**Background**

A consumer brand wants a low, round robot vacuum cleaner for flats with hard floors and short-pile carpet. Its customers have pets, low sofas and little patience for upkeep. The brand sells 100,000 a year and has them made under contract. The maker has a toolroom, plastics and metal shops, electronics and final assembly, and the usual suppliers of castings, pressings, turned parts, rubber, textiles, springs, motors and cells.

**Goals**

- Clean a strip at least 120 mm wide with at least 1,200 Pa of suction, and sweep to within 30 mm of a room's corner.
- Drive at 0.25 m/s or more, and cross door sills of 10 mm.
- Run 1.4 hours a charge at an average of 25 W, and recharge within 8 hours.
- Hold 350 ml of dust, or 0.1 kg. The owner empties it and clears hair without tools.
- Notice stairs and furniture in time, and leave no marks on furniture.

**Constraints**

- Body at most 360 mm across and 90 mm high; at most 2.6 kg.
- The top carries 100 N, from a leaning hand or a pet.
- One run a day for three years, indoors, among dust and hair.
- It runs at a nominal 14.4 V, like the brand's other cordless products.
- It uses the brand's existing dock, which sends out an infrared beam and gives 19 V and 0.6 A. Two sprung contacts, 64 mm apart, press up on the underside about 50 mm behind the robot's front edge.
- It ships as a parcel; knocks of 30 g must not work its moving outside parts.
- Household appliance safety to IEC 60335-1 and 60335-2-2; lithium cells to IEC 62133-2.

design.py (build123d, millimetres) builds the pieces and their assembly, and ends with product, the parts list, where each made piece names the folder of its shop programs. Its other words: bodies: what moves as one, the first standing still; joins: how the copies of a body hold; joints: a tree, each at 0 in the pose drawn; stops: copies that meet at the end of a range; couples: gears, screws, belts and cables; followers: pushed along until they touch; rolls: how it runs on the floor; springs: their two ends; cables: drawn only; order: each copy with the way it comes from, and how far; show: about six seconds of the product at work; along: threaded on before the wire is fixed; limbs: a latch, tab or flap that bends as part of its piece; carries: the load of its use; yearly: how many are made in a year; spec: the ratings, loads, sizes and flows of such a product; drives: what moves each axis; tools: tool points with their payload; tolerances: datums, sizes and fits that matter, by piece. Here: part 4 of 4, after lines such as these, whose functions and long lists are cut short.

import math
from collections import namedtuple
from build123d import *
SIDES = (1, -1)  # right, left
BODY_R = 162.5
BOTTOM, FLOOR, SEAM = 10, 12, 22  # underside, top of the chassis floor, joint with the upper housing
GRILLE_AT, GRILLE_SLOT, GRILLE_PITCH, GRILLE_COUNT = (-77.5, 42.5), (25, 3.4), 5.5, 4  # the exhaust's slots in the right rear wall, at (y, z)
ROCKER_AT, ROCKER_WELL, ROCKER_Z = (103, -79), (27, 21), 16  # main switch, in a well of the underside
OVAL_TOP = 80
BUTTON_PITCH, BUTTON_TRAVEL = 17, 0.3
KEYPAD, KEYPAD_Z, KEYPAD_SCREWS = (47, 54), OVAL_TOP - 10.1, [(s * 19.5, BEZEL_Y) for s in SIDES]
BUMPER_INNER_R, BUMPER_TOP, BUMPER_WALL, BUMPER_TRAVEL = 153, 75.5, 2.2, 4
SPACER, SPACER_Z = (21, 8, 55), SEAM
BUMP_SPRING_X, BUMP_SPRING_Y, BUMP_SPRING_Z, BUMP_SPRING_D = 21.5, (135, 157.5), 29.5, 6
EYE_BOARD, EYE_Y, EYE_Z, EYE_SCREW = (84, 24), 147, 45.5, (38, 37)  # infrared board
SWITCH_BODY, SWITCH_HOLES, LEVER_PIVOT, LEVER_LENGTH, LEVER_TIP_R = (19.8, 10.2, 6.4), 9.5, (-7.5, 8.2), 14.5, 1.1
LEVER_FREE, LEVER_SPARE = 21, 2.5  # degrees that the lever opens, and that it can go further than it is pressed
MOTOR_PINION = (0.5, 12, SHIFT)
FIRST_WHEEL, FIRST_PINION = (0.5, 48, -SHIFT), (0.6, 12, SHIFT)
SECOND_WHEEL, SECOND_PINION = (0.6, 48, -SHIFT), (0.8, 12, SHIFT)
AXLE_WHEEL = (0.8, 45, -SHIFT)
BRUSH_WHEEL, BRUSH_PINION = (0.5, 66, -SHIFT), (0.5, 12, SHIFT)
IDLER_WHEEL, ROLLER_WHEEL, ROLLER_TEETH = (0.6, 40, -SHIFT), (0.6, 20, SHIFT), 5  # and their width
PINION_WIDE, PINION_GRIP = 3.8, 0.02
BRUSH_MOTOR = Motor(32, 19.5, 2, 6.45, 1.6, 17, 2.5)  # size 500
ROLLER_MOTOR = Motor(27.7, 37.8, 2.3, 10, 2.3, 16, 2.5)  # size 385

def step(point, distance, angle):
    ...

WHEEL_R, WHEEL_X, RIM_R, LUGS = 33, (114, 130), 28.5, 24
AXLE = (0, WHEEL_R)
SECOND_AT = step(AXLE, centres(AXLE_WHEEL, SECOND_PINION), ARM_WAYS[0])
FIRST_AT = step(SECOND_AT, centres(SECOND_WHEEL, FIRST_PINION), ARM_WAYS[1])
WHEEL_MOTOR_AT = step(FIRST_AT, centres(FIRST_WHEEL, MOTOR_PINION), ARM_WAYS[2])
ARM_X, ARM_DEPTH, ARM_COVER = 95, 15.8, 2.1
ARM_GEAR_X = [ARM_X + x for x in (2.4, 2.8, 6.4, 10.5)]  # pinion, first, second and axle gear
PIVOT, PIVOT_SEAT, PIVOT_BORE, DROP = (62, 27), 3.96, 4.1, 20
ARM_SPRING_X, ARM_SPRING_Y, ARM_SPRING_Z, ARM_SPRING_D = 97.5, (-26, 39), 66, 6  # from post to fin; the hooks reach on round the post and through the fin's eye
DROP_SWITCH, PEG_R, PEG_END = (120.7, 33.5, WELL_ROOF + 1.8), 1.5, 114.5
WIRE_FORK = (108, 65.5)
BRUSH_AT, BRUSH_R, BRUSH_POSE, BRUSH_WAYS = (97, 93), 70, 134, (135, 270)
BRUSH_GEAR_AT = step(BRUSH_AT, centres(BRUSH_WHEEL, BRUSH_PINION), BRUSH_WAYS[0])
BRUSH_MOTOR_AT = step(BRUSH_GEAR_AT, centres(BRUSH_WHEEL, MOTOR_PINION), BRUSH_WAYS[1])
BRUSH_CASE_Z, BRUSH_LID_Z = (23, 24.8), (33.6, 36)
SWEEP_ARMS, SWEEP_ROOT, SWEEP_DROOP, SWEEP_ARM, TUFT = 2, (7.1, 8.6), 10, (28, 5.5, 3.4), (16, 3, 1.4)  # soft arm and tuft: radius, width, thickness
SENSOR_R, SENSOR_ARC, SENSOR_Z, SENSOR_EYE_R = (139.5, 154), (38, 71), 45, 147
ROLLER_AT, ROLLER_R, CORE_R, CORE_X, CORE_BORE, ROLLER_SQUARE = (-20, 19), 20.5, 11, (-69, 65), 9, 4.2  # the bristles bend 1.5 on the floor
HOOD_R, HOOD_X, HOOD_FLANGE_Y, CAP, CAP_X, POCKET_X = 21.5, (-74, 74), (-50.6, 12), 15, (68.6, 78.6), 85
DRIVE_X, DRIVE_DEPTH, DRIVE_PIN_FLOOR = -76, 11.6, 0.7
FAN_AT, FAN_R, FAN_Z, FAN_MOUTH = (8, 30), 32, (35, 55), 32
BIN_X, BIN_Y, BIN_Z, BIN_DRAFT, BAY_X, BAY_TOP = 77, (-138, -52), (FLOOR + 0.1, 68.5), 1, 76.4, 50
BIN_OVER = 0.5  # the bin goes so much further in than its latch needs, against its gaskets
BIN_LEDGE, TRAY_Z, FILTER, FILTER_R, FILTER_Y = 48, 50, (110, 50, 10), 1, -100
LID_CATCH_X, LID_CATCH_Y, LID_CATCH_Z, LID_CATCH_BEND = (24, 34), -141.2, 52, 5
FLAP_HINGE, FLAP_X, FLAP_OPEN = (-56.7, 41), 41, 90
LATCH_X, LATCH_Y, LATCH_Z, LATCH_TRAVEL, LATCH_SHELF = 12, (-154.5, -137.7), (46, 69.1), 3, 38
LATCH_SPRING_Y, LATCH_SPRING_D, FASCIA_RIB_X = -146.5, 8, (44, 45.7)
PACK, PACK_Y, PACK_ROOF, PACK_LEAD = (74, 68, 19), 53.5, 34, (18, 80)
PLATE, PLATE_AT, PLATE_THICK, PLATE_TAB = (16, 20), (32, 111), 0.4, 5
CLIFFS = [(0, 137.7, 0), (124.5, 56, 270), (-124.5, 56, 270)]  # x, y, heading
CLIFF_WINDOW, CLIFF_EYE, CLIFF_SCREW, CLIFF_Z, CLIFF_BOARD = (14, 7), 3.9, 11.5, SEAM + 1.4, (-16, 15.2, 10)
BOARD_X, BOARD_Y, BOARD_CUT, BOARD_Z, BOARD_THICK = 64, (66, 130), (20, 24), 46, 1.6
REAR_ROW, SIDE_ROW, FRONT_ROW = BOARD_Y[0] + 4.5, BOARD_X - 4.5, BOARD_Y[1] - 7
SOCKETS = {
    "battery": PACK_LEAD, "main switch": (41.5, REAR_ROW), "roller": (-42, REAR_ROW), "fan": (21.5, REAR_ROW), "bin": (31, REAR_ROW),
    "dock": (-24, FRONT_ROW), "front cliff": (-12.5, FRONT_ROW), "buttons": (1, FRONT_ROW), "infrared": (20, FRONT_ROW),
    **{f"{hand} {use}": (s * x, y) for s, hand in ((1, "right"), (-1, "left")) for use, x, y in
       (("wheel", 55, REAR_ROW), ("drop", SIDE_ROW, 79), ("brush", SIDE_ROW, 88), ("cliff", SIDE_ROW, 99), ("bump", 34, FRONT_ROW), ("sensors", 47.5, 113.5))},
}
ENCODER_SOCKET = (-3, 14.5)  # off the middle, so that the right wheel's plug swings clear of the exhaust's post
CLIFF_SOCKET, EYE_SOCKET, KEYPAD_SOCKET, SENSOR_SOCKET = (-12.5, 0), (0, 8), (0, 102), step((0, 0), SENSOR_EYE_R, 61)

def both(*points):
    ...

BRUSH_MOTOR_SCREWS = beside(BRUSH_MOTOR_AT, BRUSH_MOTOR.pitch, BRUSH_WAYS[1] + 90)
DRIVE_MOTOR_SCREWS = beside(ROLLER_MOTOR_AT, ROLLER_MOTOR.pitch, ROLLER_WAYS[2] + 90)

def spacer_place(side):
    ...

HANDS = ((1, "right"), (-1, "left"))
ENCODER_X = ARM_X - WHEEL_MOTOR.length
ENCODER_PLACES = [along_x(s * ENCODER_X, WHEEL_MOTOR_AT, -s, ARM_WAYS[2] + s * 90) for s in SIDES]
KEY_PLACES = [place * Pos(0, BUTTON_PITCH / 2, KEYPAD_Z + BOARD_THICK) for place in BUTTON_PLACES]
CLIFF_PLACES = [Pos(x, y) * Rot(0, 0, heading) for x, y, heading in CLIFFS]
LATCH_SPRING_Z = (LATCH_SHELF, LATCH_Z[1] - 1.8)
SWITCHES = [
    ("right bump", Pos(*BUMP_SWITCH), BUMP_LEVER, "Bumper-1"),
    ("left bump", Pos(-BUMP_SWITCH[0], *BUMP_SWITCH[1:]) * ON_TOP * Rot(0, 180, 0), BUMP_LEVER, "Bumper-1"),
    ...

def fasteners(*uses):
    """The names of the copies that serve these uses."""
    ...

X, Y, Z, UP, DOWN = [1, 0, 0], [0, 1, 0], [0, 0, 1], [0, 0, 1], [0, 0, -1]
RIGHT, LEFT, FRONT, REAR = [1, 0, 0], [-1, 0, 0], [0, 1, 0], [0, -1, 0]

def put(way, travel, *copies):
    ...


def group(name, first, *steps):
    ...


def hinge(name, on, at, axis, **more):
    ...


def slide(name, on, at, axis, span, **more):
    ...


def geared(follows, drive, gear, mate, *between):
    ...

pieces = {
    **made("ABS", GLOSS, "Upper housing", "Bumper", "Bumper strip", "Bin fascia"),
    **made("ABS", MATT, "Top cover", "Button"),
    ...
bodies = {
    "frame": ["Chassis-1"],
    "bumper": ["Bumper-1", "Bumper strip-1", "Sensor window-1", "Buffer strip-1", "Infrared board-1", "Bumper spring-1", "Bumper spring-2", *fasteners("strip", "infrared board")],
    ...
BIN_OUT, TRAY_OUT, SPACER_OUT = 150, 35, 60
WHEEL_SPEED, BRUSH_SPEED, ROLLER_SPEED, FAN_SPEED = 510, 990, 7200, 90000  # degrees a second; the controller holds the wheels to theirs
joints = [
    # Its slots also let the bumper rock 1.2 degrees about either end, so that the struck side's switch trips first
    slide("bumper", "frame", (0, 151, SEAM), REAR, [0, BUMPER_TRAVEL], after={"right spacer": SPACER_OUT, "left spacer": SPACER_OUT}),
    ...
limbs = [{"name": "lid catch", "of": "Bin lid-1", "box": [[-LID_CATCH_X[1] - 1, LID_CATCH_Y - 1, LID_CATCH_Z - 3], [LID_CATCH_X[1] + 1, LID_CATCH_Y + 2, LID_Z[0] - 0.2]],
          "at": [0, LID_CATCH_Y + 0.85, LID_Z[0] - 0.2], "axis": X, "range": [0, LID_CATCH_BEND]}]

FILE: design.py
stops = [
    {"joint": "bumper", "at": 0, "between": ["Bumper strip-1", "Chassis-1"]},
    {"joint": "bumper", "at": BUMPER_TRAVEL, "between": ["Bumper strip-1", "Chassis-1"]},
    {"joint": "bin", "at": -BIN_OVER, "between": ["Bin-1", "Chassis-1"]},
    {"joint": "bin latch", "at": 0, "between": ["Bin latch-1", "Bin fascia-1"]},
    {"joint": "bin latch", "at": LATCH_TRAVEL, "between": ["Bin latch-1", "Bin fascia-1"]},
    {"joint": "inlet flap", "at": FLAP_OPEN, "between": ["Inlet flap-1", "Filter tray-1"]},
]
couples = [
    geared("roller idler", "roller", ROLLER_WHEEL, IDLER_WHEEL, "Idler gear-1", "Roller gear-1"),
    geared("roller first gear", "roller idler", IDLER_WHEEL, FIRST_PINION, "First gear-3", "Idler gear-1"),
    geared("roller rotor", "roller first gear", FIRST_WHEEL, MOTOR_PINION, "Roller pinion-1", "First gear-3"),
]
drives = [
    {"joint": "roller", "by": ["Roller motor-1", "Roller motor shaft-1"], "rated": 0.045, "peak": 0.2, "speed": ROLLER_SPEED},
    {"joint": "fan", "by": ["Fan-1", "Fan impeller-1"], "rated": 0.007, "peak": 0.012, "speed": FAN_SPEED},
]
springs = [{"copy": "Latch spring-1", "from": ["bin", [0, LATCH_SPRING_Y, LATCH_SPRING_Z[0]]], "to": ["bin latch", [0, LATCH_SPRING_Y, LATCH_SPRING_Z[1]]]}]
joins = [
    ["Top cover-1", "Upper housing-1", "snap"],
    ["Sensor window-1", "Bumper-1", "glue"], ["Buffer strip-1", "Bumper-1", "glue"],
    ["Main switch-1", "Chassis-1", "snap"], ["Roller frame-1", "Roller housing-1", "snap"], ["Scraper-1", "Roller frame-1", "glue"],
    ["Roller pinion-1", "Roller motor shaft-1", "press"], ["Bush-3", "Roller gear case-1", "press"], ["Bush-4", "Roller bearing cap-1", "press"],
    *[[pin, "Roller gear case-1", "press"] for pin in fasteners("roller gear pins")],
    # The roller's ends are a light push fit: their squares carry the torque, and gear case and cap keep them in
    ["Roller drive end-1", "Roller core-1", "press"], ["Roller idle end-1", "Roller core-1", "press"],
    # The welds are ultrasonic, and drawn as welded, without their energy directors
    ["Duct hood-1", "Duct floor-1", "weld"], ["Exhaust lid-1", "Exhaust duct-1", "weld"], ["Bin fascia-1", "Bin-1", "weld"],
    ["Exhaust gasket-1", "Exhaust duct-1", "glue"],
    ["Fan gasket-1", "Duct floor-1", "glue"], ["Inlet gasket-1", "Bin-1", "glue"], ["Outlet gasket-1", "Bin-1", "glue"], ["Lid seal-1", "Bin lid-1", "glue"],
    ["Flap keeper-1", "Bin-1", "glue"], ["Tray seal-1", "Filter tray-1", "glue"], ["Mesh screen-1", "Filter tray-1", "glue"], *[[pin, "Bin lid-1", "press"] for pin in fasteners("lid pins")],
    ["Caster stem-1", "Caster fork-1", "press"], ["Caster axle-1", "Caster fork-1", "press"],
]
followers, modules = [], []

for k, (name, place, angle, pusher) in enumerate(SWITCHES, 1):
    lever_name, axis = f"{name} lever", [round(v) for v in Plane(place).z_dir]
    bodies[lever_name] = [f"Microswitch lever-{k}"]
    joints.append(hinge(lever_name, "frame", (place * Pos(*LEVER_PIVOT, SWITCH_BODY[2] / 2)).position, axis, range=[-angle - LEVER_SPARE, LEVER_FREE - angle]))
    followers.append({"joint": lever_name, "between": [f"Microswitch lever-{k}", pusher], "toward": 1})

for k, (name, place) in enumerate(zip(("power button", "home button"), KEY_PLACES), 1):
    bodies[name] = [f"Button-{k}", f"Tact switch plunger-{k}"]
    joints.append(slide(name, "frame", place.position, DOWN, [0, BUTTON_TRAVEL], holds_by=[f"Tact switch plunger-{k}", f"Tact switch-{k}"]))
    stops.append({"joint": name, "at": BUTTON_TRAVEL, "between": [f"Tact switch plunger-{k}", f"Tact switch-{k}"]})
    joins += [[f"Button-{k}", f"Tact switch plunger-{k}", "press"], [f"Tact switch-{k}", "Button board-1", "solder"]]

for k, (s, hand) in enumerate(HANDS, 1):
    own = lambda *names: [f"{name}-{k}" for name in names]
    housing, case, cover, brush_case, brush_lid = (f"{hand.title()} {name}-1" for name in ("wheel housing", "gear case", "gear cover", "brush case", "brush lid"))
    arm, wheel, brush, out, inward = f"{hand} arm", f"{hand} wheel", f"{hand} brush", [s, 0, 0], [-s, 0, 0]
    tufts, brush_pinion = [f"Bristle tuft-{SWEEP_ARMS * k - n}" for n in range(SWEEP_ARMS)], f"Pinion-{k + 2}"
    bodies |= {
        arm: [case, cover, *own("Wheel motor", "Encoder board", "Bush", "Small bush", "Hub guard"), *fasteners(f"{hand} gear cover", f"{hand} wheel motor", f"{hand} gear pins")],
        wheel: own("Axle", "Axle gear", "Wheel hub", "Tyre", "Wheel screw, nylon patch"),
        f"{hand} second gear": own("Second gear"),
        f"{hand} first gear": own("First gear"),
        f"{hand} rotor": own("Wheel motor shaft", "Pinion", "Encoder magnet"),
        brush: [*own("Brush output gear", "Side brush hub", "Side brush arms", "Felt washer"), *tufts, *fasteners(brush)],
        f"{brush} gear": own("Brush gear"),
        f"{brush} rotor": [*own("Brush motor shaft"), brush_pinion],
        f"{hand} spacer": own("Shipping spacer"),
    }
    x = s * ARM_GEAR_X[2]
    joints += [
        hinge(arm, "frame", (x, *PIVOT), X, range=[0, DROP], lifted=True),
        hinge(wheel, arm, (s * sum(WHEEL_X) / 2, *AXLE), X),
        hinge(f"{hand} second gear", arm, (x, *SECOND_AT), X),
        hinge(f"{hand} first gear", arm, (x, *FIRST_AT), X),
        hinge(f"{hand} rotor", arm, (s * ARM_X, *WHEEL_MOTOR_AT), X),
        hinge(brush, "frame", (s * BRUSH_AT[0], BRUSH_AT[1], SEAM), Z),
        hinge(f"{brush} gear", "frame", (s * BRUSH_GEAR_AT[0], BRUSH_GEAR_AT[1], BRUSH_LID_Z[0] - 4), Z),
        hinge(f"{brush} rotor", "frame", (s * BRUSH_MOTOR_AT[0], BRUSH_MOTOR_AT[1], BRUSH_LID_Z[1]), Z),
        slide(f"{hand} spacer", "frame", (spacer_place(s) * Pos(SPACER[0] / 2, SPACER[2] / 2, SPACER[1] / 2)).position, UP, [0, SPACER_OUT], loose=True),
    ]
    stops += [{"joint": arm, "at": 0, "between": [case, housing]}, {"joint": arm, "at": DROP, "between": [case, "Chassis-1"]}]
    couples += [
        geared(f"{hand} second gear", wheel, AXLE_WHEEL, SECOND_PINION, *own("Second gear", "Axle gear")),
        geared(f"{hand} first gear", f"{hand} second gear", SECOND_WHEEL, FIRST_PINION, *own("First gear", "Second gear")),
        geared(f"{hand} rotor", f"{hand} first gear", FIRST_WHEEL, MOTOR_PINION, *own("Pinion", "First gear")),
        geared(f"{brush} gear", brush, BRUSH_WHEEL, BRUSH_PINION, *own("Brush gear", "Brush output gear")),
        geared(f"{brush} rotor", f"{brush} gear", BRUSH_WHEEL, MOTOR_PINION, brush_pinion, *own("Brush gear")),
    ]
    drives += [
        {"joint": wheel, "by": own("Wheel motor", "Wheel motor shaft"), "rated": 0.12, "peak": 0.5, "speed": WHEEL_SPEED},
        {"joint": brush, "by": own("Brush motor", "Brush motor shaft"), "rated": 0.04, "peak": 0.15, "speed": BRUSH_SPEED},
    ]
    springs += [
        {"copy": f"Suspension spring-{k}", "from": ["frame", [s * ARM_SPRING_X, ARM_SPRING_Y[0], ARM_SPRING_Z]], "to": [arm, [s * ARM_SPRING_X, ARM_SPRING_Y[1], ARM_SPRING_Z]]},
        {"copy": f"Bumper spring-{k}", "from": ["frame", [s * BUMP_SPRING_X, BUMP_SPRING_Y[0], BUMP_SPRING_Z]], "to": ["bumper", [s * BUMP_SPRING_X, BUMP_SPRING_Y[1], BUMP_SPRING_Z]]},
    ]
    joins += [
        [*own("Pinion", "Wheel motor shaft"), "press"], [*own("Encoder magnet", "Wheel motor shaft"), "press"], [*own("Encoder board", "Wheel motor"), "solder"],
        [*own("Small bush"), case, "press"], [*own("Bush"), cover, "press"], [*own("Hub guard"), cover, "press"], *[[pin, case, "press"] for pin in fasteners(f"{hand} gear pins")],
        [*own("Axle gear", "Axle"), "press"], [*own("Pivot pin"), housing, "press"],
        [*own("Tyre", "Wheel hub"), "snap"],  # stretched over the rim's bead
        [brush_pinion, *own("Brush motor shaft"), "press"], [*fasteners(f"{brush} pin"), brush_case, "press"],
        *[[*own("Side brush arms"), tuft_name, "overmould"] for tuft_name in tufts], [*own("Side brush arms", "Side brush hub"), "press"],
        [*own("Bumper spring"), "Bumper-1", "press"],
        [*own("Charging plate"), "Chassis-1", "stake"],  # its two tabs are folded over
    ]
    modules += [
        group(f"{hand} cover", cover, put(inward, 12, *own("Bush"))),
        group(f"{hand} tyre", *own("Wheel hub"), put(inward, 25, *own("Tyre"))),
        group(f"{hand} gearbox", case, put(out, 25, *own("Small bush"), *fasteners(f"{hand} gear pins")), put(inward, 15, *own("Wheel motor", "Wheel motor shaft")),
              put(out, 25, *fasteners(f"{hand} wheel motor")), put(out, 25, *own("Pinion")), put(out, 25, *own("First gear")), put(out, 25, *own("Second gear")),
              put(out, 25, *own("Axle gear")), put(out, 35, *own("Axle")), put(out, 30, f"@{hand} cover"), put(out, 20, *fasteners(f"{hand} gear cover")), put(out, 20, *own("Hub guard")),
              put(inward, 15, *own("Encoder board")), put(inward, 10, *own("Encoder magnet")), put(out, 20, f"@{hand} tyre"), put(out, 15, *own("Wheel screw, nylon patch"))),
        group(f"{hand} wheel module", housing, put(DOWN, 60, f"@{hand} gearbox"), put(out, 45, *own("Pivot pin")), put(UP, 15, *own("Suspension spring")),
              put(UP, 15, f"Microswitch-{k + 2}", f"Microswitch lever-{k + 2}"), put(UP, 20, *fasteners(f"{hand} drop switch"))),
        group(f"{brush} motor", brush_lid, put(UP, 15, *own("Brush motor", "Brush motor shaft")), put(DOWN, 12, *fasteners(f"{brush} motor")), put(DOWN, 12, brush_pinion)),
        group(f"{brush} drive", brush_case, put(UP, 20, *fasteners(f"{brush} pin")), put(UP, 35, *own("Brush output gear")), put(UP, 15, *own("Brush gear")), put(UP, 15, f"@{brush} motor")),
        group(f"{brush} arms", *own("Side brush arms"), *({"put": [tuft_name], "in_place": "poured"} for tuft_name in tufts)),
        group(f"{hand} side brush", *own("Side brush hub"), put(UP, 15, f"@{brush} arms")),
    ]

order = [
    *modules,
    group("roller drive", "Roller gear case-1", put(LEFT, 20, "Bush-3", *fasteners("roller gear pins")), put(RIGHT, 15, "Roller motor-1", "Roller motor shaft-1"),
          put(LEFT, 20, *fasteners("roller motor")), put(LEFT, 20, "Roller pinion-1")),
    group("roller module", "Roller housing-1", put(LEFT, 60, "@roller drive"), put(LEFT, 20, *fasteners("roller gear case")), put(LEFT, 20, "First gear-3"), put(LEFT, 20, "Idler gear-1"),
          put(LEFT, 30, "Roller gear-1"), put(LEFT, 15, "Roller gear cover-1"), put(LEFT, 15, *fasteners("roller gear cover"))),
    group("bearing cap", "Roller bearing cap-1", put(LEFT, 12, "Bush-4")),
    group("roller brush", "Roller core-1", put(RIGHT, 140, "Roller blade-1", "Roller blade-2", "Bristle strip-1", "Bristle strip-2"), put(LEFT, 15, "Roller drive end-1"),
          put(RIGHT, 15, "Roller idle end-1"), put(RIGHT, 15, "@bearing cap")),
    group("frame", "Roller frame-1", put(DOWN, 10, "Scraper-1")),
    group("duct", "Duct floor-1", put(UP, 15, "Duct hood-1"), put(DOWN, 10, "Fan gasket-1"), put(UP, 15, "Microswitch-5", "Microswitch lever-5"), put(UP, 20, *fasteners("bin switch"))),
    group("caster", "Caster fork-1", put(DOWN, 35, "Caster stem-1"), put(DOWN, 20, "Caster roller-1"), put(RIGHT, 30, "Caster axle-1")),
    group("exhaust", "Exhaust duct-1", put(UP, 10, "Exhaust lid-1"), put(LEFT, 10, "Exhaust gasket-1")),
    group("keypad", "Button board-1", put(UP, 10, "Tact switch-1", "Tact switch plunger-1"), put(UP, 10, "Tact switch-2", "Tact switch plunger-2"), put(UP, 10, "Button-1", "Button-2")),
    group("top", "Top cover-1", put(DOWN, 15, "Bezel-1"), put(DOWN, 15, "Light guide-1"), put(DOWN, 20, "@keypad"), put(DOWN, 15, *fasteners("button board"))),
    group("upper shell", "Upper housing-1", put(UP, 20, "@top")),
    group("bumper", "Bumper-1", put(FRONT, 20, "Sensor window-1"), put(FRONT, 20, "Buffer strip-1"), put(REAR, 20, "Infrared board-1"), put(REAR, 15, *fasteners("infrared board")),
          put(REAR, 15, "Bumper spring-1", "Bumper spring-2")),
    group("latch", "Bin latch-1", put(DOWN, 30, "Latch spring-1")),
    group("fascia", "Bin fascia-1", put(FRONT, 35, "@latch")),
    group("tray", "Filter tray-1", put(DOWN, 15, "Tray seal-1"), put(UP, 15, "Mesh screen-1"), put(UP, 15, "Pleated filter-1")),
    group("lid", "Bin lid-1", put(DOWN, 15, "Lid seal-1")),
    group("dust bin", "Bin-1", put(REAR, 15, "@fascia"), put(FRONT, 10, "Inlet gasket-1", "Outlet gasket-1"), put(UP, 55, "Inlet flap-1"), put(UP, 35, "Flap keeper-1"),
          put(UP, TRAY_OUT, "@tray"), put(UP, 20, "@lid"), put(RIGHT, 20, fasteners("lid pins")[0]), put(LEFT, 20, fasteners("lid pins")[1])),
    {"put": ["Chassis-1"]},
    put(DOWN, 30, "Charging plate-1", "Charging plate-2", "Main switch-1"),
    put(DOWN, 45, "@caster"),
    put(LEFT, 10, "Caster clip-1"),
    put(UP, 50, "Cliff lens-1", "Cliff lens-2", "Cliff lens-3"),
    put(UP, 40, "Cliff sensor board-1", "Cliff sensor board-2", "Cliff sensor board-3"),
    put(UP, 40, "Microswitch-1", "Microswitch lever-1"),
    put(UP, 40, "Microswitch-2", "Microswitch lever-2"),
    put(UP, 50, *fasteners("cliff sensors", "bump switches")),
    put(UP, 60, "@roller module"),
    put(UP, 70, "@right wheel module"),
    put(UP, 70, "@left wheel module"),
    put(UP, 70, "@right brush drive"),
    put(UP, 70, "@left brush drive"),
    put(UP, 60, *fasteners("roller module", "wheel modules", "brush drives")),
    put(UP, 25, "Right sensor board-1", "Left sensor board-1"),
    put(UP, 40, "@exhaust"),
    put(UP, 25, *fasteners("sensor boards", "exhaust")),
    {"put": ["Fan-1", "Fan impeller-1"], "path": [[-1, 0, 0], [0, 0, 40]]},
    put(UP, 25, "@duct"),
    put(UP, 30, "Main board-1"),
    put(UP, 40, *fasteners("fan", "duct", "main board")),
    put(REAR, BIN_OUT, "@dust bin"),  # on the line it slides in last, and the housing's rim pushes its latch down
    put(UP, 60, "@upper shell"),  # the button board's lead is plugged in on the way
    put(DOWN, 60, *fasteners("housing")),
    put(FRONT, 165, "@bumper"),  # so is the infrared board's
    put(DOWN, 25, "Bumper strip-1"),
    put(DOWN, 20, *fasteners("strip")),
    put(DOWN, 35, "Battery-1"),
    put(DOWN, 15, "Battery door-1"),
    put(DOWN, 20, "Door screw-1", "Door screw-2"),
    {"put": ["@roller brush"], "path": [[5.2, 0, 0], [0, 0, -45]]},
    put(DOWN, 25, "@frame"),
    put(DOWN, 12, "Felt washer-1", "Felt washer-2"),
    put(DOWN, 18, "@right side brush"),
    put(DOWN, 18, "@left side brush"),
    put(DOWN, 15, *fasteners("right brush", "left brush")),
    put(UP, SPACER_OUT, "Shipping spacer-1", "Shipping spacer-2"),
]


COLOURS = ("red", "black", "yellow", "white", "blue", "green", "orange", "brown")


def lead(d, colours, *corners, end_on="frame"):
    """Wires that lie in a ring round a way through its corners, each corner rounded at more than three diameters."""
    points, count = [Vector(*corner) for corner in corners], len(colours)
    ways = [(b - a).normalized() for a, b in zip(points, points[1:])]
    ring = d / 2 / math.sin(math.pi / count) if count > 1 else 0
    run = [(points[0], ways[0], Vector(ring, 0, 0))]
    for point, before, after in zip(points[1:], ways, ways[1:]):
        angle, side = before.get_angle(after), run[-1][2]
        back = (3.6 * d + 3 * ring) * math.tan(math.radians(angle) / 2)
        run += [(point - before * back, before, side), (point + after * back, after, side.rotate(Axis((0, 0, 0), before.cross(after)), angle))]
    run.append((points[-1], ways[-1], run[-1][2]))
    on = ["frame"] * (len(run) - 1) + [end_on]
    through = lambda turn: [[body, [round(v, 2) for v in p + side.rotate(Axis((0, 0, 0), w), turn)], [round(v, 2) for v in w]] for body, (p, w, side) in zip(on, run)]
    return [{"d": d, "finish": f"{colour} plastic", "through": through(360 * k / count)} for k, colour in enumerate(colours)]


def plug(name, high, top=6, dx=0.0, dy=0.0):
    """Out of a socket of the main board, and up to a height."""
    x, y = SOCKETS[name]
    return [(x + dx, y + dy, BOARD_Z + BOARD_THICK + top), (x + dx, y + dy, high)]


def pair(d, name, high, way, ends, top=6, each=1, empty=0):
    """Red and black wires from one plug, which may have empty ways between them; side by side along a way, then each colour to its own end."""
    across, aside = abs(SOCKETS[name][0]) == SIDE_ROW, each * d / 2
    return [wire for s, colour, end in zip(SIDES, COLOURS, ends)
            for wire in lead(d, [colour] * each, *plug(name, high + s * aside, top, s * (each + empty) * (not across), s * across), *[(x + s * aside, y + s * aside, z + s * aside) for x, y, z in way], *end)]


def switch_ends(k):
    """Onto the common and the normally open terminal of a microswitch."""
    return [[(SWITCHES[k][1] * Pos(x, -out, SWITCH_BODY[2] / 2)).position + (0, 0, s * 0.7) for out in (15, 6.4)] for s, x in zip(SIDES, (0, -8))]


# Rails. Battery: 14.4 V (12 to 16.8), 5.6 A with every driver at its limit, through a slow 6.3 A fuse and the 6 A main switch; their plugs have two 3 A contacts a pole.
# Run: the battery's rail behind a transistor, for fan and encoders; it is off in standby, and so is the radio.
# Dock: 19 V, 0.6 A, from the two charging plates through a resettable fuse, a suppressor and a diode to a step-down charger that needs no controller:
# a trickle into a flat pack, then 0.55 A to 16.8 V, watched by the pack's thermistor. Logic: 3.3 V, 0.5 A, from a step-down converter that battery or dock feeds.
# Each lead ends in a keyed JST plug at the main board, and only leads of one kind share a size: XH 5 for the battery, XH 4 for the main switch, XH 2 for the dock,
# PH 2 for the side brushes, PH 3 for the roller, PH 4 for the fan, PH 5 for the wheels, GH for switches, sensors and buttons.
#   wheel motors, 2       DRV8870 bridges, limited to 1 A; five wires with the encoder's supply and signal
#   roller motor          low-side MOSFET with shunt and free-wheeling diode, cut at 1.2 A; two wires, in the outer ways of its plug
#   side brush motors, 2  low-side MOSFETs with shunts and free-wheeling diodes, cut at 0.25 A, and a resettable fuse each against the stall's 0.5 A; two wires each.
#                         Both motors are wired alike; the left socket's poles are reversed, so that both brushes sweep inward
#   fan                   its own driver, 1.2 A; four wires with speed input and tacho
#   bump, drop and bin switches, 5: inputs with pull-ups; two wires each. Cliff sensors, 3: analogue inputs; four wires each
#   infrared board: three analogue inputs, and a left and a right receiver for the dock; eight wires. Button board: one analogue input and the indicator; four wires
#   side sensor boards, 2: obstacle pairs, which join that side's input of the infrared board, the wall pair's own input, and a receiver; six wires each
# There is no emergency stop: the power button, the drop switches and the watchdog stop the motors, and the main switch cuts them off.
GH_TOP, TAB_TOP, FRONT_GAP = 4.3, FLOOR + PLATE_THICK, BOARD_Y[1] + 4
over_switch = [(DROP_SWITCH[1] + dy, DROP_SWITCH[2] + dz) for dy, dz in ((14, 9.7), (-5.2, 9.7), (-5.2, 4.7))]
roller_tabs = [(DRIVE_X + ROLLER_MOTOR.length + 2.5, y + 0.6, z) for y, z in DRIVE_MOTOR_SCREWS]
cables = [
    *lead(1.1, (*COLOURS[:3], *COLOURS[:2]), (*PACK_LEAD, BOARD_Z - 6), *[(x, PACK_LEAD[1] - back, PACK_ROOF - 1.1) for x, back in ((PACK_LEAD[0], 0), (-25, 0), (-25, 14), (10, 14))], (24, PACK_LEAD[1] - 14, PACK_ROOF - 3.2)),
    *pair(1.3, "main switch", 64.5, [(37.5, 40, 64.5), (37.5, 20, 64.5), (86, -32, 60), (88, -64, 60)], [[(ROCKER_AT[0] + s * 3.5, ROCKER_AT[1], z) for z in (60 + s * 1.3, ROCKER_Z + 17)] for s in SIDES], 7, 2),
    *pair(1.3, "roller", 61, [(-37, 30, 61)], [[(x, 16, z), (x, y, z)] for x, y, z in roller_tabs], empty=1),
    *lead(1, COLOURS[:4], *plug("fan", 63.5), *[(*step(FAN_AT, FAN_R - 3.5, 90), z) for z in (63.5, FAN_Z[1])]),
    *pair(0.8, "bin", 63, [(31, 48, 63), (35, 15, 61), (42, -5, 61.5)], switch_ends(4), GH_TOP),
    *pair(1.3, "dock", 61, [(-24, FRONT_GAP, 61), (-24, FRONT_GAP, 44)], [[(x, y - 8.4, z) for z in (44, TAB_TOP)] for x, y in both(PLATE_AT)], 7),
    *lead(0.8, COLOURS[:4], *plug("front cliff", 60, GH_TOP), *[(CLIFF_SOCKET[0], CLIFFS[0][1], z) for z in (60, CLIFF_Z + BOARD_THICK + GH_TOP)]),
    *lead(0.8, COLOURS, *plug("infrared", 64, GH_TOP), (22, 102, 64), (44, 104, 64), (42, 129, 64), (14, 129, 64), *[(0, y, EYE_Z + EYE_SOCKET[1]) for y in (129, EYE_Y - BOARD_THICK - GH_TOP)], end_on="bumper"),
    *lead(0.8, COLOURS[:4], *plug("buttons", 58.3, GH_TOP), (-24, 104, 58.3), (-24, 84, 58.3), (0, 84, 58.3), (*KEYPAD_SOCKET, 58.3), (*KEYPAD_SOCKET, KEYPAD_Z - GH_TOP)),
]

for k, (s, hand) in enumerate(HANDS):
    cliff = (CLIFF_PLACES[k + 1] * Pos(*CLIFF_SOCKET)).position
    _, *encoder = (ENCODER_PLACES[k] * Pos(*ENCODER_SOCKET)).position
    cables += [
        *lead(1, COLOURS[:5], *plug(f"{hand} wheel", 66), (s * 47, 56, 66), (s * 47, *encoder), (s * (ENCODER_X - BOARD_THICK - 6), *encoder), end_on=f"{hand} arm"),
        *pair(0.8, f"{hand} drop", 64, [(s * x, WIRE_FORK[1], 66) for x in (92, 121)], [[(s * (DROP_SWITCH[0] + x), y, z) for y, z in over_switch] for x in (0, 8)[::-s]], GH_TOP),
        *pair(1.3, f"{hand} brush", 66, [], [[(s * x, y, z) for z in (66 + n * 0.7, BRUSH_LID_Z[1] + BRUSH_MOTOR.length + 3.5)] for n, (x, y) in zip(SIDES, BRUSH_MOTOR_SCREWS)]),
        *lead(0.8, COLOURS[:4], *plug(f"{hand} cliff", 60, GH_TOP), (s * 102, 96, 60), *[(cliff.X, cliff.Y, z) for z in (35, CLIFF_Z + BOARD_THICK + GH_TOP)]),
        *lead(0.8, COLOURS[:6], *plug(f"{hand} sensors", 60, GH_TOP), (s * 65, 116, 60), *[(s * SENSOR_SOCKET[0], SENSOR_SOCKET[1], z) for z in (60, SENSOR_Z + BOARD_THICK + GH_TOP)]),
        *pair(0.8, f"{hand} bump", 59, [(s * 34, FRONT_GAP, 59), (s * 34, FRONT_GAP, 37), (s * 34, 116, 37)], switch_ends(k)[::s], GH_TOP),
    ]


def sweeping(seconds):
    return {"right brush": BRUSH_SPEED * seconds, "left brush": -BRUSH_SPEED * seconds, "roller": -ROLLER_SPEED * seconds, "fan": FAN_SPEED / 10 * seconds}


product = {
    "name": "Cleanova robot vacuum cleaner",
    "yearly": 100000,
    "pieces": pieces,
    "bodies": bodies,
    "joins": joins,
    "joints": joints,
    "limbs": limbs,
    "stops": stops,
    "couples": couples,
    "followers": followers,
    "springs": springs,
    "drives": drives,
    "cables": cables,
    "tolerances": {name: {"features": [{"at": [0, 0, PINION_WIDE / 2], "size": "H6"}]} for name in ("Pinion", "Roller pinion")},  # reamed to grip the motor's shaft
    "rolls": {"along": Y, "wheels": [["right wheel", "Tyre-1"], ["left wheel", "Tyre-2"], ["caster wheel", "Caster roller-1"]]},
    "carries": [{"on": ["Top cover-1"], "newtons": 100}],  # a hand that leans on it, or a pet
    "order": order,
    "tools": [{"on": "Bin-1", "at": [0, FILTER_Y, BIN_Z[0] + 1.8], "payload_kg": 0.1}],
    "show": [
        {"move": {"power button": BUTTON_TRAVEL}, "seconds": 0.2},
        {"move": {"power button": 0, "inlet flap": 60, **sweeping(0.2)}, "light": True, "seconds": 0.2},
        {"move": {"roll": 500, **sweeping(2.2)}, "seconds": 2, "steady": True},
        {"move": {"roll": 500 + BUMPER_TRAVEL, "bumper": BUMPER_TRAVEL, **sweeping(2.4)}, "seconds": 0.2, "steady": True},
        {"move": {"roll": 300, "bumper": 0, "caster swivel": 180, **sweeping(3.3)}, "seconds": 0.9, "steady": True},
        {"move": {"inlet flap": 0, "bin latch": LATCH_TRAVEL}, "seconds": 0.3},
        {"move": {"bin": BIN_OUT}, "seconds": 0.6},
        {"move": {"lid catch": LID_CATCH_BEND}, "seconds": 0.1},
        {"move": {"bin lid": 100}, "seconds": 0.6},
        {"move": {"right arm": DROP, "left arm": DROP}, "seconds": 0.6},
    ],
    "spec": {
        "size": [None, None, OVAL_TOP], "grams": 2300,
        "volts": 14.4, "watts": 25, "run_hours": 1.4,
        "flows": [{"of": "air", "in": [0, ROLLER_AT[0] - HOOD_R + 1, SEAM + 3], "out": [math.sqrt((BODY_R - 1.5) ** 2 - GRILLE_AT[0] ** 2), GRILLE_AT[0], GRILLE_AT[1] + GRILLE_PITCH / 2], "open": {"inlet flap": 60}, "bore": 3}],
    },
}
